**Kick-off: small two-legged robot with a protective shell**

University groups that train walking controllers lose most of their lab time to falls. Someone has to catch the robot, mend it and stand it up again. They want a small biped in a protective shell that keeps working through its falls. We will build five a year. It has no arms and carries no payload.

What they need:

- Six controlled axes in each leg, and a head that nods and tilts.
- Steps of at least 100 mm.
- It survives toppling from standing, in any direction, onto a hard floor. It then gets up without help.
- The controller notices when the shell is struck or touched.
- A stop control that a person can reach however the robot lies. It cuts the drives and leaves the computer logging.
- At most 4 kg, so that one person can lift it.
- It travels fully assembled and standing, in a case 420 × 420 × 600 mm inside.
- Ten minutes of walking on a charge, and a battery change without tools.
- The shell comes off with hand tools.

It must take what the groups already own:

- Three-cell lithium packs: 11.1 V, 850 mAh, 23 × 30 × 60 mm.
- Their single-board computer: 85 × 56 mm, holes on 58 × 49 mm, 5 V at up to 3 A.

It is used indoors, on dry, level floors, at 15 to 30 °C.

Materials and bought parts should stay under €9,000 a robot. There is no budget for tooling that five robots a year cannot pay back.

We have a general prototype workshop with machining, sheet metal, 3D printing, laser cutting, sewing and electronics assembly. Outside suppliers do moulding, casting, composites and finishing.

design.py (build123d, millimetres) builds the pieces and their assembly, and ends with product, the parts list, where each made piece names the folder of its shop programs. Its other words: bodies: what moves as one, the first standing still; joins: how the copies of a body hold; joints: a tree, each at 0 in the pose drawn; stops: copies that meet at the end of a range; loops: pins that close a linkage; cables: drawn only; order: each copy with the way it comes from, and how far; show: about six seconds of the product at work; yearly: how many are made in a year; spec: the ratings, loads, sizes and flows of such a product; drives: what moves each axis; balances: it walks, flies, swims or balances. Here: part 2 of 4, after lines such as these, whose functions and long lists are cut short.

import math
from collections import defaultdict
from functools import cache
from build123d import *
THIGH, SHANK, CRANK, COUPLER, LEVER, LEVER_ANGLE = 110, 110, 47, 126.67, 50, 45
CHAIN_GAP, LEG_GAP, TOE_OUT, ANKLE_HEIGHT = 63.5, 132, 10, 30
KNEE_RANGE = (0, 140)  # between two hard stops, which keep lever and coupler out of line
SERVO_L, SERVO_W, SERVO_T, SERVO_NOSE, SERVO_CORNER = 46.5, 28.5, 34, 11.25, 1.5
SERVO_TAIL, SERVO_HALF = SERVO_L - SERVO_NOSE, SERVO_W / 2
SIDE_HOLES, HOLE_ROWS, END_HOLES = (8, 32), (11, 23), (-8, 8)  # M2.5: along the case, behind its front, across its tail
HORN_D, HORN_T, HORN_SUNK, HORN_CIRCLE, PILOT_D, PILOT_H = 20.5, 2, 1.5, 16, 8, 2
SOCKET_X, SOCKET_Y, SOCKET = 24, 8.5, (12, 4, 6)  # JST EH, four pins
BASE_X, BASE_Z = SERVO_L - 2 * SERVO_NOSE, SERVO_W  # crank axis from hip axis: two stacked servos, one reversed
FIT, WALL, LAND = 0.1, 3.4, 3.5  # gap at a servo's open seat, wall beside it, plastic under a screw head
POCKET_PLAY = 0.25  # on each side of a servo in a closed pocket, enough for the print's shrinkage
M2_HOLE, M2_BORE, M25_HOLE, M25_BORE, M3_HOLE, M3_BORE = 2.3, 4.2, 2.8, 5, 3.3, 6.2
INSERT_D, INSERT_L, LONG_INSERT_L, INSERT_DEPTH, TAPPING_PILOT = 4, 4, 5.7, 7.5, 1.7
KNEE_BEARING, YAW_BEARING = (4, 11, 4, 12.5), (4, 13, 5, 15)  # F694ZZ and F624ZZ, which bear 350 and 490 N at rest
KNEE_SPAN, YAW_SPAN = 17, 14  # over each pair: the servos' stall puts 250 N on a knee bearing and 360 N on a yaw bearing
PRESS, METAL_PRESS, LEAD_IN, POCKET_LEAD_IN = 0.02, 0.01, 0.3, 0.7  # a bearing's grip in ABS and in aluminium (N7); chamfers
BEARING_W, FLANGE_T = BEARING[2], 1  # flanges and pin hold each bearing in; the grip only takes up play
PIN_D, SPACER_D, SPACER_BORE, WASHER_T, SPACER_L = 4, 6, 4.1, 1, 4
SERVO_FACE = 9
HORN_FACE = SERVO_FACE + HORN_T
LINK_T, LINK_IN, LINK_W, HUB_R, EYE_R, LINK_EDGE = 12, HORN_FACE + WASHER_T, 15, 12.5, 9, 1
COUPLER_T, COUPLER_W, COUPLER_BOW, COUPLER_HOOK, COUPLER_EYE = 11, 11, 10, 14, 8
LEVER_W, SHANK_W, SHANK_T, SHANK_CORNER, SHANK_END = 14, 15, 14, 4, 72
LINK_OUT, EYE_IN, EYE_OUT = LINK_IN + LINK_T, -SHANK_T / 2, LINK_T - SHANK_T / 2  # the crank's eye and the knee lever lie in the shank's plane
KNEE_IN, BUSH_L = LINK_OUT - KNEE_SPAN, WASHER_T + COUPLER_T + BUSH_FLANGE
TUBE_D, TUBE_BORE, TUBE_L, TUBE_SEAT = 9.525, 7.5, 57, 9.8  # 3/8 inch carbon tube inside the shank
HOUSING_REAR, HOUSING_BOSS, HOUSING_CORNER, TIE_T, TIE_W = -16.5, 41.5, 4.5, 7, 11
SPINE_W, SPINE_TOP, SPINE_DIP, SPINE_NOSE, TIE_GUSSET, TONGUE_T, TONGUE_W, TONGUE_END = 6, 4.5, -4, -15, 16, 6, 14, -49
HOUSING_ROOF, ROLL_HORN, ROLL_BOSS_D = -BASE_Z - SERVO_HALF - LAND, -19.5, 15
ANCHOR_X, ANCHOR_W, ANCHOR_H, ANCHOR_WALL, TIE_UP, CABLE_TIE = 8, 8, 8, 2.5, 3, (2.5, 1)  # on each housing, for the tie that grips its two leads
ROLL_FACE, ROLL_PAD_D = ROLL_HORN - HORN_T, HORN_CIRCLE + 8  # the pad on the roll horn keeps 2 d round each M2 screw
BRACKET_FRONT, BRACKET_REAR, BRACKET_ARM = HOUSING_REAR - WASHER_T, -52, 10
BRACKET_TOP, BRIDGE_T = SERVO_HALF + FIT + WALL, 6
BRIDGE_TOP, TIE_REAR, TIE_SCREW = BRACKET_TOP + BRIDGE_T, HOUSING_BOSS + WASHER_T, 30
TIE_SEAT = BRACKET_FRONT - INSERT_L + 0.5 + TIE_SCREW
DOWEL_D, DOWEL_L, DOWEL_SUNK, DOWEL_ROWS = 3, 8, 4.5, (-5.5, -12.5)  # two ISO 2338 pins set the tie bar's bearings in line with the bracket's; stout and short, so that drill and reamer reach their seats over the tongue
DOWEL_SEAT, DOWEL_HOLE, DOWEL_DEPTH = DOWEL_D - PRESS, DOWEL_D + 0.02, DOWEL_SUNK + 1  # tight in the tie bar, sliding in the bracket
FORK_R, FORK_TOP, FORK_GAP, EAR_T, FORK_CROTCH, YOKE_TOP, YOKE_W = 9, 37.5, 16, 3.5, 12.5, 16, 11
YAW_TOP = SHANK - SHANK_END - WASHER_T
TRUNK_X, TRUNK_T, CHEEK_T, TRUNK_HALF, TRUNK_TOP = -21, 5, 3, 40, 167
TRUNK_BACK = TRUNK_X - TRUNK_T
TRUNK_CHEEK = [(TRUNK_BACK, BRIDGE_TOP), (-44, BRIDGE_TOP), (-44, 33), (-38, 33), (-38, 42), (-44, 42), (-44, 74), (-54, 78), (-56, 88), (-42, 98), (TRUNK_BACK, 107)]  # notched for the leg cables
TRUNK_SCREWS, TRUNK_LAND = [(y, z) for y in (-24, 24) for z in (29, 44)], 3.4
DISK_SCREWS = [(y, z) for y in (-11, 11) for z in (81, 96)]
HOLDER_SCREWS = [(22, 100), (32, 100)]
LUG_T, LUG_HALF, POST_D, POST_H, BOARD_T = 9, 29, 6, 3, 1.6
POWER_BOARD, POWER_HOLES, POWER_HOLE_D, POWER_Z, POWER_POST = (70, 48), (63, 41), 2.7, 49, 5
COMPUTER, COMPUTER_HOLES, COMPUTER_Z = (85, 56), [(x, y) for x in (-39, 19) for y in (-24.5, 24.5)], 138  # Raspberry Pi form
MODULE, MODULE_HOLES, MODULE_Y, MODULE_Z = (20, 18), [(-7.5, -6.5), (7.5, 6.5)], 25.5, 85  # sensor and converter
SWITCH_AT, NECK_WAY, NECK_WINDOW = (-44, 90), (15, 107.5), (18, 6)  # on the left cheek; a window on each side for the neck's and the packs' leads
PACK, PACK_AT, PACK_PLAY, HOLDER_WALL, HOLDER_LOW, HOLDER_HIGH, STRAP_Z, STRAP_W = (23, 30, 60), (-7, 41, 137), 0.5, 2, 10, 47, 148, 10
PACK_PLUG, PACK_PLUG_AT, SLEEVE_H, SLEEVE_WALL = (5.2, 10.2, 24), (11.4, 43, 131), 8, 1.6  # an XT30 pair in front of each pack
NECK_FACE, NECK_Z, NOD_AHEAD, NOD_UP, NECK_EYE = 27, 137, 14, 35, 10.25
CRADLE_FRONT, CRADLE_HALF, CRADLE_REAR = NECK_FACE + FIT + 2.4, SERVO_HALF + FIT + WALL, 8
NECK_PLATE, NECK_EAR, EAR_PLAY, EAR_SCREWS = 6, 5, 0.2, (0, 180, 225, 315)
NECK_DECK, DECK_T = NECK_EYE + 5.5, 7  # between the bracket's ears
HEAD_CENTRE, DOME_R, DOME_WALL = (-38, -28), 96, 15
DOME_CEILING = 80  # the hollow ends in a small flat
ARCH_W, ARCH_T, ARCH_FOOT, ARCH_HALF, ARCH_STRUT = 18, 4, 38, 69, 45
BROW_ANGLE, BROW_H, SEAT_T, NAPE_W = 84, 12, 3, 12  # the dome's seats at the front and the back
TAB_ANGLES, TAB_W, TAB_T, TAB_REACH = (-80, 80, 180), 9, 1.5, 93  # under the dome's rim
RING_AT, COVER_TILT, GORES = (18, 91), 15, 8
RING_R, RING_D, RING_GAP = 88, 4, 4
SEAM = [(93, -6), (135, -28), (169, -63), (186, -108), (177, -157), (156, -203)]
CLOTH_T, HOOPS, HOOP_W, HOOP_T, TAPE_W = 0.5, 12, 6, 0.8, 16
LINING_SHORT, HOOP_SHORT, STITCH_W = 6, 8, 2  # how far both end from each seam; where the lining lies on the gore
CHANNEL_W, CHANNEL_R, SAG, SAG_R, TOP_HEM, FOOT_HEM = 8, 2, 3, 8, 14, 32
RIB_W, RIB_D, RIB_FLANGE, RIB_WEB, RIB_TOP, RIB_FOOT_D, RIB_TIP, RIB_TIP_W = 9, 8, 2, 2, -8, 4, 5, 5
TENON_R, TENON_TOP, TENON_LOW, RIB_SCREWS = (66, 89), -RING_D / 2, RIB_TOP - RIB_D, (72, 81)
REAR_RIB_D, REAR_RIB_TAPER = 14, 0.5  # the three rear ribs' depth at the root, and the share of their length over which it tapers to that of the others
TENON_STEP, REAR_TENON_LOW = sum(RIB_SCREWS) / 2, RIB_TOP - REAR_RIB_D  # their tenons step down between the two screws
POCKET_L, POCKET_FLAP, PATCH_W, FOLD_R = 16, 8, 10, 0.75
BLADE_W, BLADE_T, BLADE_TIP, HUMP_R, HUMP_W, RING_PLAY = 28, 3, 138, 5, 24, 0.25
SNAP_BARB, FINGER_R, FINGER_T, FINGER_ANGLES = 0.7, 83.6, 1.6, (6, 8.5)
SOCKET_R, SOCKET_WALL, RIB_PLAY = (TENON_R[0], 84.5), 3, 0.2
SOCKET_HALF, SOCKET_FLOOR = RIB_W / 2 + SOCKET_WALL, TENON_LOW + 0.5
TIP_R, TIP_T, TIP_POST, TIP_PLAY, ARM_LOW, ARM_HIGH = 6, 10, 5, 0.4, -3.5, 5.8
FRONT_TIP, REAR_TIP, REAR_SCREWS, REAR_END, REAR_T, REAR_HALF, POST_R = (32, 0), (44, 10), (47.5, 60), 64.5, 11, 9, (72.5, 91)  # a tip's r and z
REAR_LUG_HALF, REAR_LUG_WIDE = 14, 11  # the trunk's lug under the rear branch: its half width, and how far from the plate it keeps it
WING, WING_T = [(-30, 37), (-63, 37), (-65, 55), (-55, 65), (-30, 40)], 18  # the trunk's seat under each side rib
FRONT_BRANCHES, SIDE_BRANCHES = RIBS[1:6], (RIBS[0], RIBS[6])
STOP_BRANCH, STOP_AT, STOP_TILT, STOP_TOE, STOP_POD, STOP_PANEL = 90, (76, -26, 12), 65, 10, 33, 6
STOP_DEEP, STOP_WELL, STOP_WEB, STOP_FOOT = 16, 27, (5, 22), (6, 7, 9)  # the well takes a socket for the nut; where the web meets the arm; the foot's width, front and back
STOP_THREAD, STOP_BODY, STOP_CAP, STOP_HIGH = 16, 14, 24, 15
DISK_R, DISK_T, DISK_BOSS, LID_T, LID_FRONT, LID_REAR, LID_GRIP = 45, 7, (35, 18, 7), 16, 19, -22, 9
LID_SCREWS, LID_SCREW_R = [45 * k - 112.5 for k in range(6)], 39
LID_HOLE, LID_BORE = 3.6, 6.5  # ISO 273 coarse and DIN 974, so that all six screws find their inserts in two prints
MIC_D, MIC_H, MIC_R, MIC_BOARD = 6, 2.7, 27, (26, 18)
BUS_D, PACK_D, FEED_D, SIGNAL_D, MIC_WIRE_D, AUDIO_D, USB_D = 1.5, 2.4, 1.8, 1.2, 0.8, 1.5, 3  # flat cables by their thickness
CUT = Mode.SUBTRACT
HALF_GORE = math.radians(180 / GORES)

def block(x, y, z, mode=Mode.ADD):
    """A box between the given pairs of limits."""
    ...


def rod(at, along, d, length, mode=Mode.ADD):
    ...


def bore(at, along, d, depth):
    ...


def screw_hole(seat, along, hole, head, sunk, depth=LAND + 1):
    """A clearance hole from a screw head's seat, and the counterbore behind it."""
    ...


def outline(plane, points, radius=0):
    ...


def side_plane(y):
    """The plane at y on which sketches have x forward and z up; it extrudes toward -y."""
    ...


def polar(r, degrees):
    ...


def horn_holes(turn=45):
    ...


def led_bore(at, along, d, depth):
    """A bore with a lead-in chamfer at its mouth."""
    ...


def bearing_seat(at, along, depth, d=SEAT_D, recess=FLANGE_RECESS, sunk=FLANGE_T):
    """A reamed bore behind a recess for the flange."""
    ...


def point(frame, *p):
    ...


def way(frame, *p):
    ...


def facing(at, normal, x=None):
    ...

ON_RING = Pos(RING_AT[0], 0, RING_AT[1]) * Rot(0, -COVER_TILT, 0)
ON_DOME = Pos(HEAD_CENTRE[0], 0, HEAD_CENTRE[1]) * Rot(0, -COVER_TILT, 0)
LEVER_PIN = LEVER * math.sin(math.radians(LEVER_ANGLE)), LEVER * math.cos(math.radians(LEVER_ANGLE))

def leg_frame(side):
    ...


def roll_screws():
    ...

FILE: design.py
def make_tie_bar():
    """Carries the front bearing of both roll axes. Its spine passes between the housings and is dowelled to the bracket, and its tongue is screwed under the roll servo"""
    under = -BRACKET_TOP - TONGUE_T
    with BuildPart() as p:
        with BuildSketch(Plane.YZ.offset(TIE_REAR)) as s:
            Rectangle(CHAIN_GAP, TIE_W)
            Polygon((-TIE_GUSSET, -TIE_W / 2), (-SPINE_W, SPINE_NOSE), (SPINE_W, SPINE_NOSE), (TIE_GUSSET, -TIE_W / 2), align=None)
            with Locations((-CHAIN_GAP / 2, 0), (CHAIN_GAP / 2, 0)):
                Circle(COUPLER_EYE)
        extrude(amount=TIE_T)
        chamfer(p.edges().group_by(Axis.X)[-1], LINK_EDGE)
        spine = [(BRACKET_FRONT, SPINE_TOP), (BRACKET_FRONT, under), (TIE_SEAT, under), (TIE_REAR, SPINE_NOSE), (TIE_REAR, SPINE_DIP),  # it dips under the servos' wires
                 (TIE_SEAT, SPINE_DIP), (TIE_SEAT, SPINE_TOP)]
        extrude(outline(side_plane(0), spine), SPINE_W / 2, both=True)
        tongue = [(0, SPINE_W / 2), (BRACKET_FRONT, TONGUE_W / 2), (TONGUE_END, TONGUE_W / 2)]
        extrude(outline(Plane.XY.offset(under), tongue + [(x, -y) for x, y in reversed(tongue)]), TONGUE_T, dir=(0, 0, 1))
        for row in HOLE_ROWS:
            bore((ROLL_FACE - row, 0, under), (0, 0, 1), M3_HOLE, TONGUE_T)
        for y in (-CHAIN_GAP / 2, CHAIN_GAP / 2):
            bearing_seat((TIE_REAR, y, 0), (1, 0, 0), TIE_T)
        screw_hole((TIE_SEAT, 0, 0), (-1, 0, 0), M3_HOLE, M3_BORE, TIE_REAR + TIE_T - TIE_SEAT, TIE_SCREW)
        for z in DOWEL_ROWS:
            led_bore((BRACKET_FRONT, 0, z), (1, 0, 0), DOWEL_SEAT, DOWEL_DEPTH)
    return p.part


# ================================================================ trunk
def make_bridge():
    """Joins both legs at their toe-out, and carries the trunk on its lug"""
    reach = SERVO_TAIL - CHAIN_GAP / 2 + FIT + WALL
    corner = lambda side, x, y: tuple(point(leg_frame(side), x, side * y, 0))[:2]
    inner = -CHAIN_GAP / 2 - SERVO_NOSE - FIT - WALL
    front = BRACKET_FRONT - 1
    plan = [corner(-1, BRACKET_REAR, inner), corner(-1, BRACKET_REAR, reach), corner(-1, front, reach), corner(-1, front, inner),
            corner(1, front, inner), corner(1, front, reach), corner(1, BRACKET_REAR, reach), corner(1, BRACKET_REAR, inner)]
    with BuildPart() as p:
        extrude(outline(Plane.XY.offset(BRACKET_TOP), plan, 3), BRIDGE_T, dir=(0, 0, 1))
        lug = [(TRUNK_X, LUG_HALF), (TRUNK_X + LUG_T - 2, LUG_HALF), (TRUNK_X + LUG_T, LUG_HALF - 10)]
        extrude(outline(Plane.XY.offset(BRIDGE_TOP), lug + [(x, -y) for x, y in reversed(lug)]), TRUNK_SCREWS[-1][1] + 5 - BRIDGE_TOP, dir=(0, 0, 1))
        for y, z in TRUNK_SCREWS:
            led_bore((TRUNK_X, y, z), (1, 0, 0), INSERT_D, LUG_T)
        for side in (-1, 1):
            for x, y in roll_screws():
                screw_hole((*corner(side, x, y), BRACKET_TOP + LAND), (0, 0, -1), M25_HOLE, M25_BORE, BRIDGE_T)
    return p.part


def on_trunk(y, z, high):
    """A board's frame on the trunk's back: x to the left, z rearward."""
    return facing((TRUNK_BACK - high, y, z), (-1, 0, 0), (0, 1, 0))


def power_holes():
    return [(i * POWER_HOLES[0] / 2, j * POWER_HOLES[1] / 2) for i in (-1, 1) for j in (-1, 1)]


BOARDS = {"Power board": (on_trunk(0, POWER_Z, POWER_POST), power_holes()), "Computer": (on_trunk(0, COMPUTER_Z, POST_H), COMPUTER_HOLES),
          "Inertial sensor": (on_trunk(MODULE_Y, MODULE_Z, POST_H), MODULE_HOLES), "Converter": (on_trunk(-MODULE_Y, MODULE_Z, POST_H), MODULE_HOLES)}


def tip_frame(azimuth, tip):
    return ON_RING * Rot(0, 0, azimuth) * Pos(tip[0], 0, tip[1])


def tenon_seats(root):
    """Where the two screws leave the underside of a rib's tenon: r and z."""
    return list(zip(RIB_SCREWS, (TENON_LOW, RIB_TOP - root)))


def trunk_seats():
    """The mouths of the inserts for the two side ribs and the rear branch."""
    return [tip_frame(azimuth, seat) for azimuth in SIDE_BRANCHES for seat in tenon_seats(REAR_RIB_D)] + [tip_frame(180, (r, REAR_TIP[1])) for r in REAR_SCREWS]


def make_trunk():
    """An upright plate with two cheeks. It carries the boards, the disk, the pack holders, the rear branch on its lug and a side rib on each wing."""
    rear = ON_RING * Rot(0, 0, 180)
    on_lug = lambda r, z: tuple(point(rear, r, 0, z))[::2]
    with BuildPart() as p:
        for side in (-1, 1):
            extrude(outline(Plane(ON_RING).offset(TENON_LOW), [(x, side * y) for x, y in WING]), WING_T, dir=way(ON_RING, 0, 0, -1))
        for azimuth in SIDE_BRANCHES:
            with Locations(ON_RING * Rot(0, 0, azimuth)):
                block((TENON_STEP - RIB_PLAY, TENON_R[1]), (-BLADE_W, BLADE_W), (REAR_TENON_LOW, 0), CUT)
        block((TRUNK_X, 0), (-2 * TRUNK_HALF, 2 * TRUNK_HALF), (0, TRUNK_TOP), CUT)
        with BuildSketch(Plane.YZ.offset(TRUNK_BACK)):
            with Locations((0, BRIDGE_TOP)):
                Rectangle(2 * TRUNK_HALF, TRUNK_TOP - BRIDGE_TOP, align=(Align.CENTER, Align.MIN))
            with Locations((0, COMPUTER_Z)):
                RectangleRounded(COMPUTER[0] + 1, COMPUTER[1] + 2, 4)
                RectangleRounded(64, 34, 6, mode=CUT)
            with Locations(NECK_WAY, (-NECK_WAY[0], NECK_WAY[1])):
                RectangleRounded(*NECK_WINDOW, 2, mode=CUT)
        extrude(amount=TRUNK_T)
        for y in (TRUNK_HALF, CHEEK_T - TRUNK_HALF):
            extrude(outline(side_plane(y), TRUNK_CHEEK), CHEEK_T, dir=(0, -1, 0))
        root, end, low = on_lug(REAR_TIP[0] - 4, REAR_TIP[1]), on_lug(REAR_END, REAR_TIP[1]), POWER_Z + POWER_BOARD[1] / 2 + 1.5
        extrude(outline(side_plane(0), [(root[0], low), (on_lug(REAR_END, 0)[0], low), end, root]), REAR_LUG_HALF, both=True)
        for side in (-1, 1):  # the lug narrows toward its end, clear of the neck's leads, and is grooved for the heads of the disk's lower screws
            corner = [(TRUNK_BACK - REAR_LUG_WIDE, REAR_LUG_HALF), (end[0], TIP_R + 1), (end[0], REAR_LUG_HALF)]
            extrude(outline(Plane.XY.offset(low), [(x, side * y) for x, y in corner]), root[1] - low, dir=(0, 0, 1), mode=CUT)
            with BuildSketch(Plane.YZ.offset(TRUNK_BACK)):
                with Locations((side * REAR_LUG_HALF, DISK_SCREWS[0][1])):
                    SlotCenterToCenter(2 * (REAR_LUG_HALF + DISK_SCREWS[0][0]), M3_BORE)
            extrude(amount=end[0] - TRUNK_BACK, mode=CUT)
        for seat in trunk_seats():
            led_bore(seat.position, way(seat, 0, 0, -1), INSERT_D, INSERT_DEPTH + 1)
        for frame, holes in BOARDS.values():
            for x, y in holes:
                top = point(frame, x, y, 0)
                rod(top, (1, 0, 0), POST_D, TRUNK_BACK - top.X)
                bore(top, (1, 0, 0), TAPPING_PILOT, TRUNK_X - top.X)
        for y, z in TRUNK_SCREWS:  # their heads are sunk, clear of the power board's pins
            screw_hole((TRUNK_X - TRUNK_LAND, y, z), (1, 0, 0), M3_HOLE, M3_BORE, TRUNK_T - TRUNK_LAND)
        for y, z in DISK_SCREWS + [(k * y, z) for y, z in HOLDER_SCREWS for k in (-1, 1)]:
            bore((TRUNK_BACK, y, z), (1, 0, 0), M3_HOLE, TRUNK_T)
        bore((SWITCH_AT[0], TRUNK_HALF, SWITCH_AT[1]), (0, -1, 0), 6.2, CHEEK_T)
    return p.part


def make_pack_holder():
    """The left one. The pack stands upright, clear of the dome in every pose, and tips out over the low outer wall. A sleeve in front holds its socket."""
    (x0, x1), (y0, y1) = [(PACK_AT[k] - PACK[k] / 2 - PACK_PLAY, PACK_AT[k] + PACK[k] / 2 + PACK_PLAY) for k in (0, 1)]
    floor, wall, (x, y, z) = PACK_AT[2] - PACK[2] / 2, HOLDER_WALL, PACK_PLUG_AT
    with BuildPart() as p:
        block((x0 - wall, x1 + wall), (y0 - wall, y1 + wall), (floor - wall, floor + HOLDER_HIGH))
        block((x0, x1), (y0, y1), (floor, floor + PACK[2]), CUT)
        block((x0 - wall, x0 + PACK_PLAY + 2), (0, y1 + wall), (STRAP_Z - STRAP_W, floor + PACK[2]), CUT)
        block((x0 - wall, x1 + wall), (y1 - PACK_PLAY - 2, y1 + wall), (STRAP_Z - STRAP_W, floor + PACK[2]), CUT)
        block((x0, x1), (y1, y1 + wall), (floor + HOLDER_LOW, floor + PACK[2]), CUT)
        bore((PACK_AT[0], y1, floor + HOLDER_LOW + 2), (0, 1, 0), 2 * HOLDER_LOW, wall)
        extrude(outline(Plane.YZ.offset(x1), [(y0 + 4, floor + 4), (y1 - 4, floor + 4), (y1 - 4, z - 4), (y0 + 4, z - 4)], 3), wall, dir=(1, 0, 0), mode=CUT)
        with BuildSketch(Plane.XY.offset(z - wall)):
            with Locations((x, y)):
                Rectangle(PACK_PLUG[0] + 2 * (SLEEVE_WALL + POCKET_PLAY), PACK_PLUG[1] + 2 * (SLEEVE_WALL + POCKET_PLAY))
        extrude(amount=SLEEVE_H + wall)
        for grow, low in ((POCKET_PLAY, z), (-0.8, z - wall)):  # the socket stands on a ledge
            half = PACK_PLUG[0] / 2 + grow, PACK_PLUG[1] / 2 + grow
            block((x - half[0], x + half[0]), (y - half[1], y + half[1]), (low, z + SLEEVE_H), CUT)
        block((TRUNK_X, TRUNK_X + LUG_T), (HOLDER_SCREWS[0][0] - 4.5, HOLDER_SCREWS[1][0] + 4.5), (HOLDER_SCREWS[0][1] - 4, floor - wall))
        for y, z in HOLDER_SCREWS:
            led_bore((TRUNK_X, y, z), (1, 0, 0), INSERT_D, INSERT_DEPTH)
    return p.part


def make_disk():
    """The central disk with its five posts, the neck servo's cradle, and the lug that is screwed to the trunk."""
    seat, top = NECK_Z - SERVO_TAIL, Plane(ON_RING).offset(FRONT_TIP[1])
    with BuildPart() as p:
        with BuildSketch(top):
            Circle(DISK_R)
        extrude(amount=-DISK_T)
        with Locations(top.offset(-DISK_T - DISK_BOSS[2] / 2)):
            Cone(DISK_BOSS[1], DISK_BOSS[0], DISK_BOSS[2])
        under = lambda x: tuple(point(ON_RING, x, 0, FRONT_TIP[1] - 1))[::2]
        extrude(outline(side_plane(CRADLE_HALF), [under(-26), (CRADLE_FRONT, RING_AT[1]), (CRADLE_FRONT, seat + 17), (NECK_FACE, seat + 17), (NECK_FACE, NECK_Z - 2),
                                                  (CRADLE_REAR, NECK_Z - 2), (CRADLE_REAR, seat), (under(-26)[0], seat)]), 2 * CRADLE_HALF, dir=(0, -1, 0))
        block((TRUNK_X, TRUNK_X + LUG_T), (-16, 16), (DISK_SCREWS[0][1] - 5, seat))
        extrude(outline(side_plane(0), [(TRUNK_X + 1, seat), (TRUNK_X + 1, DISK_SCREWS[0][1] - 1), under(-20), (under(-20)[0], seat)]), TIP_R, both=True)  # keel
        block((TRUNK_BACK - DISK_R, TRUNK_X), (-DISK_R, DISK_R), (0, NECK_Z), CUT)
        block((NECK_FACE - SERVO_T - POCKET_PLAY, NECK_FACE + POCKET_PLAY), (-SERVO_HALF - POCKET_PLAY, SERVO_HALF + POCKET_PLAY), (seat, NECK_Z), CUT)
        for row in HOLE_ROWS:
            for y in END_HOLES:
                screw_hole((NECK_FACE - row, y, seat - LAND), (0, 0, 1), M25_HOLE, M25_BORE, DISK_R)
        bore((NECK_FACE - HOLE_ROWS[0], -CRADLE_HALF, NECK_Z - SIDE_HOLES[0]), (0, 1, 0), M25_HOLE, 2 * CRADLE_HALF)
        for y, z in DISK_SCREWS:
            led_bore((TRUNK_X, y, z), (1, 0, 0), INSERT_D, INSERT_DEPTH)
        for azimuth in FRONT_BRANCHES:
            rod(tip_frame(azimuth, FRONT_TIP).position, top.z_dir, TIP_POST, TIP_T + TIP_PLAY)
        for azimuth in LID_SCREWS:  # the inserts go in from below, so that the screws draw them tighter
            led_bore(top.from_local_coords((*polar(LID_SCREW_R, azimuth), -DISK_T)), top.z_dir, INSERT_D, DISK_T)
    return p.part


def make_disk_lid():
    """Shuts the five tips in, with play. Each microphone's port opens into a tip's cavity. In the cover's frame"""
    base = FRONT_TIP[1]
    with BuildPart() as p:
        rod((0, 0, base), (0, 0, 1), 2 * DISK_R, LID_T)
        chamfer(p.edges().group_by(Axis.Z)[-1], 1)
        block((-DISK_R, LID_FRONT), (-CRADLE_HALF - TIP_PLAY, CRADLE_HALF + TIP_PLAY), (base, base + LID_T), CUT)
        block((-DISK_R, LID_REAR), (-DISK_R, DISK_R), (base, base + LID_T), CUT)
        for azimuth in FRONT_BRANCHES:
            with BuildSketch(Plane.XY.offset(base).rotated((0, 0, azimuth))):
                with Locations((FRONT_TIP[0] + 10, 0)):
                    SlotCenterToCenter(20, 2 * (TIP_R + TIP_PLAY))
            extrude(amount=TIP_T + TIP_PLAY, mode=CUT)
        x, y = polar(FRONT_TIP[0], 360 / GORES)  # the two cavities beside the cradle open squarely into its notch
        block((x - TIP_R - TIP_PLAY, LID_FRONT), (-y, y), (base, base + TIP_T + TIP_PLAY), CUT)
        for y in (-MIC_R, MIC_R):
            screw_hole((0, y, base + LID_T - MIC_H), (0, 0, -1), 2, MIC_D + 0.3, MIC_H)
        for azimuth in LID_SCREWS:
            screw_hole((*polar(LID_SCREW_R, azimuth), base + LID_GRIP), (0, 0, -1), LID_HOLE, LID_BORE, LID_T, LID_T)
    return p.part


def make_board(size, holes, hole=0):
    with BuildPart() as p:
        with BuildSketch():
            Rectangle(*size)
            if holes:
                with Locations(*holes):
                    Circle(hole / 2, mode=CUT)
        extrude(amount=BOARD_T)
    return p.part

def make_power_board():
    return make_board(POWER_BOARD, power_holes(), POWER_HOLE_D)


def make_microphone_board():
    return make_board(MIC_BOARD, [])


# ================================================================ neck and head
def ear_holes():
    return [polar(HORN_CIRCLE / 2, angle) for angle in EAR_SCREWS]


def make_neck_bracket():
    """From the roll servo's horn, at x = 0, up to the horn and idler of the pitch servo. Each horn's boss is its pilot; the pitch servo's slides down a slot."""
    horn, deck, pilot = SERVO_T / 2 + HORN_T, (NECK_DECK - DECK_T, NECK_DECK), (PILOT_D + 0.3, PILOT_H + 0.2)
    gap, half = horn + EAR_PLAY, horn + NECK_EAR
    with BuildPart() as p:
        with BuildSketch(Plane.YZ):
            Circle(NECK_EYE + 1)
            Polygon((-NECK_EYE, 0), (NECK_EYE, 0), (half, deck[0]), (-half, deck[0]), align=None)
        extrude(amount=NECK_PLATE)
        block((0, 20), (-half, half), deck)
        for y in (half, -gap):
            with BuildSketch(side_plane(y)):
                Polygon((0, deck[1]), (20, deck[1]), (NOD_AHEAD + NECK_EYE, NOD_UP), (NOD_AHEAD - NECK_EYE, NOD_UP), align=None)
                with Locations((NOD_AHEAD, NOD_UP)):
                    Circle(NECK_EYE + 1)
            extrude(amount=half - gap)
        crest = NOD_UP + NECK_EYE + 1
        lead = [(-gap, crest - 4), (gap, crest - 4), (gap + 1, crest), (-gap - 1, crest)]
        extrude(outline(Plane.YZ.offset(NOD_AHEAD), lead), 2 * NECK_EYE, both=True, mode=CUT)
        with BuildSketch(side_plane(-horn)):
            with Locations((NOD_AHEAD, NOD_UP + NECK_EYE)):
                SlotCenterToCenter(2 * NECK_EYE, pilot[0], rotation=90)
        extrude(amount=pilot[1], mode=CUT)
        led_bore((0, 0, 0), (1, 0, 0), *pilot)
        for a, b in horn_holes():
            screw_hole((LAND, a, b), (-1, 0, 0), M2_HOLE, M2_BORE, NECK_PLATE - LAND)
        for side in (-1, 1):
            for a, b in ear_holes():
                screw_hole((NOD_AHEAD + a, side * (horn + LAND), NOD_UP + b), (0, -side, 0), M2_HOLE, M2_BORE, NECK_EAR)
    return p.part


def make_head_frame():
    """Sits on the pitch servo's case. The dome is bonded to its arch, its brow and its nape, and its rim stands on three tabs."""
    inside, top, tail = DOME_R - DOME_WALL, SERVO_HALF + FIT, -SERVO_TAIL - FIT
    dome = Plane(ON_DOME)
    across, along = Plane(dome.origin, dome.y_dir, dome.x_dir), Plane(dome.origin, dome.x_dir, -dome.y_dir)
    with BuildPart() as p:
        with BuildSketch(across):  # arch and struts
            Circle(inside + 2)
            Circle(inside - ARCH_T, mode=CUT)
            for k in (-1, 1):
                with Locations(Pos(0, ARCH_FOOT - 2) * Rot(0, 0, k * ARCH_STRUT)):
                    Rectangle(ARCH_T, inside, align=(Align.CENTER, Align.MIN))
            with Locations((0, ARCH_FOOT)):
                Rectangle(2 * ARCH_HALF, inside, align=(Align.CENTER, Align.MIN), mode=Mode.INTERSECT)
        extrude(amount=ARCH_W / 2, both=True)
        with BuildSketch(along):  # nape
            Circle(inside + 2)
            Circle(inside - SEAT_T, mode=CUT)
            Rectangle(DOME_R, DOME_R, align=(Align.MAX, Align.MIN), mode=Mode.INTERSECT)
        extrude(amount=NAPE_W / 2, both=True)
        with BuildSketch(dome):  # brow
            Polygon((0, 0), polar(2 * inside, -BROW_ANGLE), (2 * inside, 0), polar(2 * inside, BROW_ANGLE), align=None)
            Circle(inside - SEAT_T - 0.5, mode=CUT)
        extrude(amount=BROW_H)
        brow = lambda r, z: tuple(point(ON_DOME, r, 0, z))[::2]
        extrude(outline(side_plane(12), [(tail - WALL, -12), (tail, -12), (tail, top), (14, top), brow(inside, BROW_H - 6), brow(inside, BROW_H + 2), (15, top + WALL), (tail - WALL - 2, top + WALL),
                                         brow(-ARCH_W / 2, ARCH_FOOT + 8), brow(-ARCH_W / 2, ARCH_FOOT - 2), (tail - WALL, 0)]), 24, dir=(0, -1, 0))
        with Locations(ON_DOME * Rot(0, 0, 100)):
            Sphere(inside, mode=Mode.INTERSECT)
        bore(point(ON_DOME, 0, 0, DOME_CEILING), dome.z_dir, DOME_R, DOME_WALL)
        with BuildSketch(dome):
            for angle in TAB_ANGLES:
                with Locations(Rot(0, 0, angle) * Pos(inside - SEAT_T + 0.5, 0)):
                    Rectangle(TAB_REACH - inside + SEAT_T - 0.5, TAB_W, align=(Align.MIN, Align.CENTER))
        extrude(amount=-TAB_T)
        for row in HOLE_ROWS:
            for x in SIDE_HOLES:
                screw_hole((-x, SERVO_T / 2 - row, top + WALL), (0, 0, -1), M25_HOLE, M25_BORE, inside)
            bore((tail, SERVO_T / 2 - row, END_HOLES[0]), (-1, 0, 0), M25_HOLE, WALL)
    return p.part


def make_dome():
    with BuildPart() as p:
        with BuildSketch(Plane.XZ):
            Circle(DOME_R)
            Circle(DOME_R - DOME_WALL, mode=CUT)
            with Locations((0, DOME_CEILING)):
                Rectangle(DOME_R / 2, DOME_WALL / 2, align=(Align.CENTER, Align.MIN))
            Rectangle(DOME_R, DOME_R, align=Align.MIN, mode=Mode.INTERSECT)
        revolve(axis=Axis.Z)
    return p.part


# ================================================================ cover
@cache
def gore_line():
    """The outer line of a gore along its middle, from the ring to the rim."""
    return Edge.make_spline([Vector(r * math.cos(HALF_GORE), z) for r, z in SEAM])


def on_gore(s, depth=0.0):
    """The point s along that line and depth inside it, with the way onward and the way out."""
    line = gore_line()
    along = line.tangent_at(s / line.length)
    out = Vector(-along.Y, along.X)
    return line.position_at(s / line.length) - out * depth, along, out


def hoop_stations():
    pitch = (gore_line().length - TOP_HEM - FOOT_HEM) / (HOOPS - 1)
    return [TOP_HEM + k * pitch for k in range(HOOPS)], pitch


@cache
def gore_corners():
    """The cloth's middle line as corners with their radii: a flat channel on each hoop, a sag between two, a flat hem."""
    stations, pitch = hoop_stations()
    corners = [(on_gore(0, SAG - 0.5)[0], 0)]
    for s in stations:
        middle, along, _ = on_gore(s, CLOTH_T / 2)
        corners += [(middle - along * CHANNEL_W / 2, CHANNEL_R), (middle + along * CHANNEL_W / 2, CHANNEL_R), (on_gore(s + pitch / 2, SAG)[0], SAG_R)]
    return corners + [(on_gore(gore_line().length, SAG)[0], 0)]


def cloth_bends(corners):
    """Each bend of such a line: where it starts, its centre, where it ends, its radius and its angle (inward is positive)."""
    bends = []
    for (a, _), (b, radius), (c, _) in zip(corners, corners[1:], corners[2:]):
        u, v = (b - a).normalized(), (c - b).normalized()
        angle = -math.atan2(u.cross(v).Z, u.dot(v))
        start = b - u * radius * math.tan(abs(angle) / 2)
        bends.append((start, start + Vector(u.Y, -u.X) * math.copysign(radius, angle), b + v * (b - start).length, radius, angle))
    return bends


def sags(depth):
    """The bottom of each sag, that far inside the cloth's middle line, and the way onward there."""
    return [(centre + ((start + end) / 2 - centre).normalized() * (radius + depth), (end - start).normalized()) for start, centre, end, radius, _ in cloth_bends(gore_corners())[2::3]]


@cache
def lining_corners():
    """The lining's middle line: stitched to the gore at its top and in each sag, and flat under each hoop."""
    (top, _), (first, _) = gore_corners()[:2]
    along = (first - top).normalized()
    top += Vector(along.Y, -along.X) * CLOTH_T
    corners = [top, top + along * STITCH_W]
    for s, (sag, onward) in zip(hoop_stations()[0], sags(CLOTH_T)):
        middle, along, _ = on_gore(s, HOOP_T + 1.5 * CLOTH_T)
        corners += [middle - along * HOOP_W / 2, middle + along * HOOP_W / 2, sag - onward * STITCH_W / 2, sag + onward * STITCH_W / 2]
    return [(corner, CHANNEL_R) for corner in corners]


def cloth_face(corners, outward):
    """The edges of a face at that distance from the cloth's middle line."""
    edges = []
    square = lambda a, b: Vector(a.Y - b.Y, b.X - a.X).normalized() * outward
    last = corners[0][0] + square(corners[0][0], corners[1][0])
    for start, centre, end, radius, angle in cloth_bends(corners):
        on = lambda q: centre + (q - centre).normalized() * (radius + outward * math.copysign(1, angle))
        edges += [Edge.make_line(last, on(start)), Edge.make_three_point_arc(on(start), on((start + end) / 2), on(end))]
        last = on(end)
    return edges + [Edge.make_line(last, corners[-1][0] + square(corners[-2][0], corners[-1][0]))]


def cloth_panel(corners, middle=0.0, short=0.0):
    """One layer of cloth about the x axis, that far outside the line, which ends short of both seams."""
    outer, inner = cloth_face(corners, middle + CLOTH_T / 2), cloth_face(corners, middle - CLOTH_T / 2)
    reach = 2 * SEAM[3][0]
    with BuildPart() as p:
        with BuildSketch(Plane.XZ):
            with BuildLine():
                add(outer + inner)
                Line(outer[0] @ 0, inner[0] @ 0)
                Line(outer[-1] @ 1, inner[-1] @ 1)
            make_face()
        extrude(amount=reach / 2, both=True)
        wedge = Plane.XY.shift_origin((short / math.sin(HALF_GORE), 0, 0))
        extrude(outline(wedge, [(0, 0), polar(reach, -180 / GORES), polar(reach, 180 / GORES)]), -reach, mode=Mode.INTERSECT)
    return p.part


def make_gore():
    """One of eight panels of ripstop nylon. The laser seals its edges, which butt under a seam tape and need no allowance or hem"""
    return cloth_panel(gore_corners())


def make_lining():
    """Stitched inside a gore, between its twelve strips and across their ends, so that each lies in a closed channel"""
    return cloth_panel(lining_corners(), short=LINING_SHORT)


def make_seam_tape():
    """Topstitched over the edges of two gores, from the neck down to the foot patch. The seam lies in the xz plane."""
    reach, low = 2 * SEAM[3][0], point(hem_frame()[0], 0, 0, POCKET_L + 1).Z
    with BuildPart() as p:
        add(cloth_panel(gore_corners(), CLOTH_T), rotation=(0, 0, 180 / GORES))
        block((0, reach), (-1, TAPE_W / 2 * math.cos(HALF_GORE)), (low, 0), Mode.INTERSECT)
        mirror(about=Plane.XZ)
    return p.part


def hoop_length(level):
    return math.floor(2 * (on_gore(hoop_stations()[0][level])[0].X * math.tan(HALF_GORE) - HOOP_SHORT / math.cos(HALF_GORE)))


def make_hoop(level):
    """One of the eight straight carbon strips of a hoop. The cloth and its tapes carry the pull from strip to strip"""
    middle, along, _ = on_gore(hoop_stations()[0][level], CLOTH_T + HOOP_T / 2)
    with BuildPart() as p:
        with BuildSketch(Plane.XZ):
            with Locations(Location(middle, math.degrees(math.atan2(along.Y, along.X)))):
                Rectangle(HOOP_W, HOOP_T)
        extrude(amount=hoop_length(level) / 2, both=True)
    return p.part


def at_rib(p, half=RIB_W / 2):
    """A point of the gore's middle section, carried round to the rib's plane so that the rib's edges touch the cloth."""
    return Vector((p.X - half * math.sin(HALF_GORE)) / math.cos(HALF_GORE), p.Y)


def hem_frame():
    """Where the rib passes the foot hem: on its outer face, x outward, z up the rib; and the cloth's slope away from it."""
    (a, _), (b, _) = gore_corners()[-2:]
    out = Vector(a.Y - b.Y, b.X - a.X).normalized()
    top, end = (at_rib(q - out * CLOTH_T / 2) for q in (a, b))
    up = (top - end).normalized()
    return facing((end.X, 0, end.Y), (up.X, 0, up.Y), (up.Y, 0, -up.X)), math.asin(out.X * math.sin(HALF_GORE))


@cache
def rib_line():
    """The rib's back: out of its tenon, then along the bottom of every sag."""
    back = [at_rib(sag) for sag, _ in sags(CLOTH_T / 2)[:-1]]
    hem, _ = hem_frame()
    knee = Vector(tuple(point(hem, 0, 0, POCKET_L + 1))[::2])
    return Edge.make_spline([Vector(SOCKET_R[1], RIB_TOP), *back, knee], [Vector(1, 0), Vector(tuple(way(hem, 0, 0, -1))[::2])])


def rib_strip(near, far, foot, root):
    """The rib's side between two depths under its back. It tapers from its depth at the root, and again toward its foot."""
    line, (hem, _) = rib_line(), hem_frame()
    steps = [k / 24 for k in range(25)]
    taper = lambda u: 1 + (root / RIB_D - 1) * max(1 - u / REAR_RIB_TAPER, 0) - (1 - RIB_FOOT_D / RIB_D) * min(max((u - 0.7) / 0.3, 0), 1)**2
    edge = lambda depth: [line.position_at(u) + Vector(line.tangent_at(u).Y, -line.tangent_at(u).X) * depth * taper(u) for u in steps]
    with BuildSketch(Plane.XZ) as s:
        with BuildLine():
            if foot:
                a, b = edge(near), edge(far)
                tip = [tuple(point(hem, -k * RIB_FOOT_D / 2, 0, abs(k - 1) * RIB_FOOT_D / 2 - RIB_TIP))[::2] for k in range(3)]
                add(line)
                Line(a[-1], tip[0])
                ThreePointArc(*tip)
                Line(tip[2], b[-1])
                Polyline(a[0], (TENON_R[0], RIB_TOP), (TENON_R[0], RIB_TOP - root), b[0])
            else:
                a, b = edge(near)[2:-4], edge(far)[2:-4]
                Spline(*a)
                Line(a[0], b[0])
                Line(a[-1], b[-1])
            Spline(*b)
        make_face()
    return s.sketch


def make_rib(root=RIB_D):
    """A curved I-section with a tapered foot, which springs to take up a fall. Its deep tenon is screwed into the branch, and shuts the ring in from below."""
    hem, _ = hem_frame()
    with BuildPart() as p:
        extrude(rib_strip(0, RIB_D, True, root), RIB_W / 2, both=True)
        block(TENON_R, (-RIB_W / 2, RIB_W / 2), (TENON_TOP, RIB_TOP - RIB_D / 2))
        if root > RIB_D:
            block((TENON_R[0], TENON_STEP), (-RIB_W, RIB_W), (TENON_LOW, RIB_TOP - root), CUT)
        for side in (-1, 1):
            extrude(Pos(0, side * RIB_WEB / 2, 0) * rib_strip(RIB_FLANGE, RIB_D - RIB_FLANGE, False, root), RIB_W, dir=(0, side, 0), mode=CUT)
            corner = [(side * RIB_W / 2, 0), (side * RIB_TIP_W / 2, -RIB_TIP), (side * RIB_TIP_W / 2, -2 * RIB_TIP), (side * RIB_W, -RIB_TIP)]
            extrude(outline(Plane(hem * Location(Plane.YZ)), corner), RIB_D, both=True, mode=CUT)
        for r, low in tenon_seats(root):
            bore((r, 0, TENON_TOP), (0, 0, -1), M3_HOLE, TENON_TOP - low)
            led_bore((r, 0, low), (0, 0, 1), INSERT_D, LONG_INSERT_L + 1)
    return p.part


def make_rear_rib():
    """The cover hangs low behind, so a fall backward or aside lands on one of these three alone. It is deeper toward its root, on the inside"""
    return make_rib(REAR_RIB_D)


def folded_strip(corners):
    """A strip of cloth, POCKET_L high, folded along these corners of its middle line."""
    with BuildPart() as p:
        with BuildSketch():
            with BuildLine():
                path = FilletPolyline(*corners, radius=FOLD_R)
            trace(path, CLOTH_T)
        extrude(amount=POCKET_L)
    return p.part


def pocket_corners():
    slope, side, back = hem_frame()[1], RIB_W / 2 + CLOTH_T / 2, -RIB_FOOT_D - CLOTH_T / 2
    root = -CLOTH_T / 2 * (math.tan(slope) + 1 / math.cos(slope))
    half = [(root - POCKET_FLAP * math.sin(slope), side + POCKET_FLAP * math.cos(slope)), (root, side), (back, side)]
    return half + [(x, -y) for x, y in reversed(half)]


def patch_corners():
    slope = hem_frame()[1]
    ridge = RIB_W / 2 * math.tan(slope) + 1.5 * CLOTH_T / math.cos(slope)
    return [(ridge - PATCH_W * math.sin(slope), PATCH_W * math.cos(slope)), (ridge, 0), (ridge - PATCH_W * math.sin(slope), -PATCH_W * math.cos(slope))]


def make_rib_pocket():
    """Sewn inside two gores, round the rib's foot."""
    return folded_strip(pocket_corners())


def make_foot_patch():
    """Doubles the cloth outside the pocket, where the cover stands on the floor."""
    return folded_strip(patch_corners())


def make_ring():
    with BuildPart() as p:
        with BuildSketch(Plane.XZ.rotated((0, 0, RING_GAP / 2))):
            with Locations((RING_R, 0)):
                Circle(RING_D / 2)
        revolve(axis=Axis.Z, revolution_arc=360 - RING_GAP)
    return p.part


def branch_blade():
    """What all branches share: the blade that lies on the seam, the hump round the ring, and the block for the rib."""
    under = [(RING_R + 1, -2.5), (112, -11), (BLADE_TIP, -26.2)]
    over = [(RING_R + 2, BLADE_T - 2), (113.5, BLADE_T - 11), (BLADE_TIP, BLADE_T - 25.2)]
    with BuildSketch(Plane.XZ) as side:
        with BuildLine():
            ThreePointArc(*under)
            ThreePointArc(*over)
            Line(under[0], over[0])
            Line(under[-1], over[-1])
        make_face()
        fillet(side.vertices().group_by(Axis.X)[-1], 1)
    with BuildSketch(Plane.XY) as plan:
        Polygon((RING_R - 4, -HUMP_W / 2), (112, -BLADE_W / 2), (BLADE_TIP, -BLADE_W / 2), (BLADE_TIP, BLADE_W / 2), (112, BLADE_W / 2), (RING_R - 4, HUMP_W / 2), align=None)
        fillet(plan.vertices().group_by(Axis.X)[-1], 4)
    extrude(side.sketch, BLADE_W, both=True)
    extrude(plan.sketch, 40, both=True, mode=Mode.INTERSECT)
    rod((RING_R - 0.3, -HUMP_W / 2, 0.5), (0, 1, 0), 2 * HUMP_R, HUMP_W)
    block(SOCKET_R, (-SOCKET_HALF, SOCKET_HALF), (SOCKET_FLOOR, 0))


def branch_arm(r, width, low, high):
    """The arm, from this section out to the hump."""
    sections = []
    for at, wide, z in ((r, width, (low, high)), (RING_R - 2, HUMP_W, (ARM_LOW, ARM_HIGH))):
        sections.append(outline(Plane.YZ.offset(at), [(-wide / 2, z[0]), (wide / 2, z[0]), (wide / 2, z[1]), (-wide / 2, z[1])]))
    loft(sections)


def ring_way(mouth=False):
    """The hole for the ring, or a groove that is open below."""
    half = (RING_D + RING_PLAY) / 2
    with BuildSketch(Plane.XZ.rotated((0, 0, -15))) as s:
        with Locations((RING_R, 0)):
            Circle(half)
            if mouth:
                Polygon((-half, 0), (-half, -2.6), (-half - 2.4, -2.6), (-half - 2.4, -5), (half + 0.6, -5), (half, -2), (half, 0), align=None)
    revolve(s.sketch, Axis.Z, 30, mode=CUT)


def rib_slot():
    """Open below, so that the branch is set down over its rib; two screws hold the tenon against the roof"""
    half = RIB_W / 2 + RIB_PLAY
    slot = [(half, TENON_TOP), (half, SOCKET_FLOOR + 1), (half + POCKET_LEAD_IN, SOCKET_FLOOR), (half + POCKET_LEAD_IN, TENON_LOW - 1)]
    extrude(outline(Plane.YZ.offset(TENON_R[0] - RIB_PLAY), slot + [(-y, z) for y, z in reversed(slot)]), TENON_R[1] - TENON_R[0] + 2 * RIB_PLAY, dir=(1, 0, 0), mode=CUT)
    block((RING_R - RING_D / 2 + 0.2, TENON_R[1] + RIB_PLAY), (-half, half), (TENON_TOP, TENON_TOP / 2), CUT)  # opens the ring's hole onto the tenon
    for r in RIB_SCREWS:
        screw_hole((r, 0, TENON_TOP + LAND), (0, 0, -1), M3_HOLE, M3_BORE, 2 * TIP_T)


def snap_fingers():
    """Two fingers rise from ledges on the block. Their barbs catch under the ring until the rib is screwed in"""
    back, barb, root, (near, far) = FINGER_R - FINGER_T, RING_R - RING_D / 2 + RING_PLAY / 2 + SNAP_BARB, SOCKET_FLOOR + 2.5, FINGER_ANGLES
    finger = [(back, root), (FINGER_R, root), (FINGER_R, -7), (barb - 0.9, -4.9), (barb, -2.3), (barb, -1.8), (barb - 0.8, -0.9), (back + 2.5, -0.9), (back, -6)]
    turned = lambda degrees: Plane.XZ.rotated((0, 0, degrees))
    for side in (-1, 1):
        revolve(outline(turned(min(side * (near - 0.5), side * 12)), [(back - 1, -6), (RING_R, -6), (RING_R, 0), (back + 1, 0), (back - 1, -2)]), Axis.Z, 12.5 - near, mode=CUT)
    revolve(outline(turned(-far), [(back - 2, SOCKET_FLOOR), (FINGER_R, SOCKET_FLOOR), (FINGER_R, root), (back - 2, root)]), Axis.Z, 2 * far)
    for start in (near, -far):
        revolve(outline(turned(start), finger), Axis.Z, far - near)


def make_front_branch(pod=False):
    """Reaches from its eye in the disk out to the ring, and snaps over it."""
    r, z = FRONT_TIP
    with BuildPart() as p:
        branch_blade()
        branch_arm(DISK_R + 1, 2 * TIP_R, z, z + TIP_T)
        block((r, DISK_R + 1), (-TIP_R, TIP_R), (z, z + TIP_T))
        rod((r, 0, z), (0, 0, 1), 2 * TIP_R, TIP_T)
        bore((r, 0, z), (0, 0, 1), TIP_POST + 2 * TIP_PLAY, TIP_T)
        extrude(outline(side_plane(0), [(DISK_R + 2, z + 1), (DISK_R + 2, z), (SOCKET_R[0] - 2, SOCKET_FLOOR), (SOCKET_R[0] + 2, SOCKET_FLOOR), (SOCKET_R[0] + 2, z + 1)]), TIP_R, both=True)
        extrude(outline(Plane(arm_top(0)), [(-14, -1.8), (14, -7.5), (14, 7.5), (-14, 1.8)], 1), -2, mode=CUT)
        if pod:
            stop_pod()
        ring_way(mouth=True)
        snap_fingers()
        rib_slot()
    return p.part


def stop_frame(side=1):
    """The stop button's panel, in the branch's frame. It stands inside the ring, and faces out between dome and cover. A fall of 1.6 J on the ribs leaves the floor over 10 short of the cap."""
    x, y, z = STOP_AT
    return Pos(x, side * y, z) * Rot(0, 0, -side * STOP_TOE) * Rot(0, STOP_TILT, 0)


def stop_pod():
    """A cup with the panel for its floor, which bears a slap of 200 N. A web as deep as the cup joins one side to the arm, and a foot on the other stands on the ring"""
    panel, half, (wide, front, back) = stop_frame(), STOP_POD / 2, STOP_FOOT
    with BuildSketch(Plane(panel)) as cup:
        Circle(half)
        Polygon(polar(half, 120), (0, -STOP_WELL / 2), (half, -STOP_WELL / 2), (half, STOP_WEB[1]), STOP_WEB, align=None)
    extrude(cup.sketch, -STOP_DEEP)
    foot = [(0, 0), (0, -back), (half, -back), (half, front), (half / 2, front)]
    extrude(outline(Plane(panel * Location(side_plane(-STOP_WELL / 2))), foot), wide, dir=way(panel, 0, -1, 0))
    bore(point(panel, 0, 0, -STOP_PANEL), way(panel, 0, 0, -1), STOP_WELL, STOP_DEEP)
    bore(panel.position, way(panel, 0, 0, -1), STOP_THREAD + 0.3, STOP_PANEL)
    seat = (RING_D + RING_PLAY) / 2
    with BuildSketch(Plane.XZ.rotated((0, 0, -360 / GORES))) as groove:  # it widens downward, to lead the ring in
        with Locations((RING_R, 0)):
            Circle(seat)
            Polygon((-seat, 0), (-seat - 2, -10), (seat + 2, -10), (seat, 0), align=None)
    revolve(groove.sketch, Axis.Z, 33, mode=CUT)


def make_stop_branch():
    """The left one of the two front branches that also carry a stop button."""
    return make_front_branch(pod=True)


def arm_top(along):
    """A frame on the flat top of a front branch's arm, x outward."""
    a, b = Vector(DISK_R + 1, 0, FRONT_TIP[1] + TIP_T), Vector(RING_R - 2, 0, ARM_HIGH)
    out = (b - a).normalized()
    return facing((a + b) / 2 + out * along, out.cross(Vector(0, 1, 0)), out)


def make_side_branch():
    """Threaded on the ring. Its two screws go on through the rib into the trunk's wing."""
    with BuildPart() as p:
        branch_blade()
        branch_arm(SOCKET_R[0], 2 * SOCKET_HALF, ARM_LOW, ARM_HIGH)
        ring_way()
        rib_slot()
    return p.part


def make_rear_branch():
    """Threaded on the ring. Its post stands upright behind the boards, and its arm is screwed to the trunk's lug."""
    r, z = REAR_TIP
    top = z + REAR_T
    lean = top * math.tan(math.radians(COVER_TILT))
    with BuildPart() as p:
        branch_blade()
        extrude(outline(side_plane(0), [(SOCKET_R[0], -1), (POST_R[1], -1), (POST_R[1] - lean, top), (POST_R[0] - lean, top), (POST_R[0] - lean, 6), (SOCKET_R[0], 4)]), REAR_HALF, both=True)
        extrude(outline(Plane.XY.offset(z), [(r, -TIP_R - 1), (POST_R[0] - lean, -REAR_HALF), (POST_R[0] - lean, REAR_HALF), (r, TIP_R + 1)]), REAR_T, dir=(0, 0, 1))
        for at in REAR_SCREWS:
            bore((at, 0, z), (0, 0, 1), M3_HOLE, REAR_T)
        ring_way()
        rib_slot()
    return p.part


# ================================================================ assembly: where each copy goes, what it moves with, and in which order
PLACES, BODIES = defaultdict(list), defaultdict(list, torso=[])
JOINS, JOINTS, STOPS, LOOPS, DRIVES, GROUPS, ORDER = [], [], [], [], [], [], []
FLIP, UP = Rot(180, 0, 0), (0, 0, 1)
HIP_SERVO, FAST_SERVO = (0.82, 4.1, 276), (0.6, 3.0, 462)  # N m lasting (a fifth of stall), N m at stall, degrees a second
# The controller's limits for each axis. Hip pitch and crank are also limited together, by the knee's stops, which hold lever and coupler well short of dead centre.
# The outer cranks end under the cover's shoulder. The cover or the other leg ends some strokes sooner (a leg swings out by 4 to 14 degrees), and the controller keeps clear
TRAVEL = {"hip roll": (-20, 20), "hip pitch": (-20, 85), "inner crank": (-30, 75), "outer crank": (-30, 50), "ankle pitch": (-25, 75), "neck roll": (-12, 12), "neck pitch": (-20, 12)}


def put(piece, place, body="torso"):
    PLACES[piece].append(place)
    BODIES[body].append(f"{piece}-{len(PLACES[piece])}")
    return BODIES[body][-1]


def step(steps, copies, frame=None, toward=UP, travel=40, **more):
    steps.append({"put": [copies] if isinstance(copies, str) else copies, **({"from": list(way(frame, *toward)), "travel": travel} if frame else {}), **more})


def moves(frame, *legs):
    return [list(point(frame, *leg) - frame.position) for leg in legs]


def group(name, *first):
    """A sub-assembly that is built aside, on its first copies."""
    steps = [{"put": list(first)}]
    GROUPS.append({"group": name, "steps": steps})
    return steps


def fasten(steps, piece, places, body="torso", travel=15):
    """Screws, nuts or washers that all come in along their own axis."""
    copies = [put(piece, place, body) for place in places]
    step(steps, copies, places[0], travel=travel)
    return copies


def inserts(steps, places, seat, kind="Long insert"):
    # The inserts are knurled, and are melted in with a hot tip, not pressed cold
    JOINS.extend([copy, seat, "press"] for copy in fasten(steps, kind, places))


def bushes(steps, kind, places, seat, body, way_in=UP):
    """Each is set into its reamed seat with epoxy."""
    copies = [put(kind, place, body) for place in places]
    step(steps, copies, places[0], way_in, 20)
    JOINS.extend([copy, seat, "glue"] for copy in copies)


def bearing(steps, place, seat, seat_body, pin_body, kind="Bearing", **how):
    rings = [put(kind + " outer", place, seat_body), put(kind + " inner", place, pin_body)]
    JOINS.append([rings[0], seat, "press"])
    step(steps, rings, *([] if "path" in how else [place]), **(how or {"travel": 15}))


def bearing_pair(steps, head, seat, seat_body, pin_body, kind="Bearing", width=BEARING_W, span=LINK_T, spacer="Spacer"):
    """Two bearings and their spacer, under a screw head at this frame."""
    bearing(steps, head * Pos(0, 0, -span) * FLIP, seat, seat_body, pin_body, kind, travel=35)
    fasten(steps, spacer, [head * Pos(0, 0, -width)], pin_body, 35)
    bearing(steps, head, seat, seat_body, pin_body, kind, travel=35)


def servo(kind, place, fixed, moving, horn_frame=None):
    return [put(kind + " case", place, fixed), put(kind + " horn", horn_frame or place, moving)]


def socket(case, side):
    """The mouth of one of a servo's two bus sockets, z outward."""
    return case * Pos(SOCKET_X, side * SOCKET_Y, -SERVO_T) * FLIP


def plug_in(steps, unit, mouth, body):
    # A plug holds by its contacts and its friction lock, and pulls out by hand
    JOINS.append([*fasten(steps, "Bus plug", [mouth], body, 8), unit[0], "press"])


def horn_screws(steps, seat, body, travel=20, holes=None):
    fasten(steps, "Screw M2x6", [seat * Pos(x, y, 0) for x, y in holes or horn_holes()], body, travel)


def side_screws(case, side, rows=HOLE_ROWS, along=SIDE_HOLES, land=LAND):
    return [case * facing((x, side * (SERVO_HALF + land), -z), (0, side, 0)) for x in along for z in rows]


def tail_screws(case, across=END_HOLES):
    return [case * facing((SERVO_TAIL + LAND, y, -z), (1, 0, 0)) for y in across for z in HOLE_ROWS]


def hinge(name, on, moves, at, axis, by=None, rating=None, span=None):
    # But for the knees, a free hinge has no stop of its own and so no range; it goes only as far as its linkage takes it
    JOINTS.append({"name": name, "type": "hinge", "on": on, "moves": moves, "at": list(at), "axis": list(axis), **({"range": span} if span else {})})
    if by:
        DRIVES.append({"joint": name, "by": by, **dict(zip(("rated", "peak", "speed"), rating))})


def from_pose(axis, angle):
    return [round(limit - angle) for limit in TRAVEL[axis]]


def crank_angle(chain):
    """How far the crank points above the hip's fore-aft line."""
    along = way(chain["crank"], 0, 1, 0)
    return math.degrees(math.atan2(along.dot(way(chain["housing"], 0, -1, 0)), along.dot(way(chain["housing"], chain["out"], 0, 0))))


def hip_servos(steps, name, chain):
    """The two servos of a housing, and the tie that grips their leads. Each horn stands as its link does."""
    housing, out, units = chain["housing"], chain["out"], []
    for link, x, y, turn, wall in (("thigh", 0, 0, 0, 1), ("crank", BASE_X, -BASE_Z, 180, -1)):
        turn += 0 if out > 0 else 180
        case = housing * Pos(out * x, y, SERVO_FACE) * Rot(0, 0, turn)
        units.append(servo("Hip servo", case, f"{name} hip", f"{name} {link}", chain[link] * Pos(0, 0, SERVO_FACE)))
        step(steps, units[-1], housing, (0, 0, -1))
        fasten(steps, "Screw M2.5x6", side_screws(case, wall * (-1 if turn % 360 else 1)), f"{name} hip")
        chain[link + " socket"] = socket(case, -out)  # the one beside the other servo
        plug_in(steps, units[-1], chain[link + " socket"], f"{name} hip")
    tie = put("Cable tie", housing * facing((out * ANCHOR_X, HOUSING_ROOF - TIE_UP, SERVO_FACE - SERVO_T + (ANCHOR_WALL - BUS_D) / 2), (0, 1, 0), (1, 0, 0)), f"{name} hip")
    step(steps, tie, in_place="tied")
    JOINS.append([tie, chain["copy"], "tie"])
    return units


def upper_links(steps, name, chain, units, hip_pitch, knee):
    """Thigh and crank, each with its bearings, onto their horns."""
    back, pair = way(chain["housing"], 0, 0, -chain["out"]), {"thigh": ("Knee bearing", KNEE_BEARING[2], KNEE_SPAN, "Knee spacer"), "crank": ()}
    for link, length, face, unit, carries in (("thigh", THIGH, LINK_OUT, units[0], "shank"), ("crank", CRANK, EYE_OUT, units[1], "coupler")):
        frame, body = chain[link], f"{name} {link}"
        chain[link + " copy"] = copy = put(link.capitalize(), frame, body)
        bearing_pair(group(body, copy), frame * Pos(0, length, face), copy, body, f"{name} {carries}", *pair[link])
        step(steps, "@" + body, frame, travel=LINK_OUT - EYE_IN + 10)
        horn_screws(steps, frame * Pos(0, 0, HORN_FACE + LAND), body)
    hinge(f"{name} hip pitch", f"{name} hip", f"{name} thigh", chain["thigh"].position, back, units[0], HIP_SERVO, from_pose("hip pitch", hip_pitch))
    hinge(f"{name} crank", f"{name} hip", f"{name} crank", chain["crank"].position, back, units[1], HIP_SERVO, from_pose(f"{name.split()[-1]} crank", crank_angle(chain)))
    hinge(f"{name} knee", f"{name} thigh", f"{name} shank", chain["shank"].position, -back, span=[limit - knee for limit in KNEE_RANGE])
    hinge(f"{name} crank pin", f"{name} crank", f"{name} coupler", chain["coupler"].position, back)
    LOOPS.append({"between": [f"{name} coupler", f"{name} shank"], "at": list(point(chain["coupler"], 0, COUPLER, 0)), "axis": list(back)})


def lower_links(name, chain):
    """Shank, fork and coupler as one group."""
    hand, shank, coupler, fork = "A" if chain["out"] > 0 else "B", chain["shank"], chain["coupler"], chain["fork"]
    copy = put("Ankle fork", fork, f"{name} fork")
    fork_steps, yaw = group(f"{name} fork", copy), fork * Pos(0, 0, YAW_TOP - YAW_SPAN) * FLIP
    bearing_pair(fork_steps, yaw, copy, f"{name} fork", f"{name} shank", "Yaw bearing", YAW_BEARING[2], YAW_SPAN)
    for k in (-1, 1):
        bearing(fork_steps, fork * facing((k * (FORK_GAP / 2 - FLANGE_T), 0, 0), (-k, 0, 0)), copy, f"{name} fork", f"{name} block", "Ankle bearing",
                path=moves(fork, (-k * 4, 0, 0), (0, 0, -20)))
    chain["shank copy"] = copy = put(f"Shank {hand}", shank, f"{name} shank")
    own, end = group(f"{name} shank", copy), shank * facing((0, SHANK_END - WASHER_T, 0), (0, 1, 0))
    tube, = fasten(own, "Shank tube", [end], f"{name} shank", TUBE_L + 5)
    plug, = fasten(own, "Tube plug", [end * Pos(0, 0, 2 * WASHER_T)], f"{name} shank", 25)
    JOINS.extend([[tube, copy, "glue"], [plug, tube, "glue"]])
    step(own, f"@{name} fork", end, travel=10)
    fasten(own, "Knee pin", [yaw], f"{name} shank", 65)
    bushes(own, "Pin bush", [shank * Pos(0, 0, KNEE_IN)], copy, f"{name} shank", (0, 0, -1))
    head = shank * Pos(chain["out"] * LEVER_PIN[0], -LEVER_PIN[1], EYE_OUT)
    bearing_pair(own, head, copy, f"{name} shank", f"{name} coupler")
    copy = put("Coupler", coupler if hand == "A" else coupler * Pos(0, COUPLER, 0) * Rot(0, 0, 180), f"{name} coupler")
    bushes(group(f"{name} coupler", copy), "Pin bush", [coupler * Pos(0, y, EYE_IN) for y in (0, COUPLER)], copy, f"{name} coupler", (0, 0, -1))
    step(own, f"@{name} coupler", shank, (0, 0, -1), 20)
    fasten(own, "Long pin", [head], f"{name} coupler", 30)
    hinge(f"{name} ankle yaw", f"{name} shank", f"{name} fork", fork.position, way(fork, *UP))


def knee_pins(steps, name, chain, knee):
    """The knee and the crank pin close the five-bar."""
    for pin, link, face in (("Knee pin", "shank", LINK_OUT), ("Long pin", "coupler", EYE_OUT)):
        fasten(steps, pin, [chain[link] * Pos(0, 0, face)], f"{name} {link}", 35)
    STOPS.extend({"joint": f"{name} knee", "at": limit - knee, "between": [chain["shank copy"], chain["thigh copy"]]} for limit in KNEE_RANGE)


def ankle_pin(steps, name, chain):
    """The roll screw goes in from the toe's side, its nut from the heel's."""
    toe, half = -chain["out"], FORK_GAP / 2 - FLANGE_T + BEARING_W
    fasten(steps, "Screw M3x30", [chain["fork"] * facing((toe * half, 0, 0), (toe, 0, 0))], f"{name} block", 35)
    fasten(steps, "Lock nut", [chain["fork"] * facing((-toe * half, 0, 0), (-toe, 0, 0))], f"{name} block")
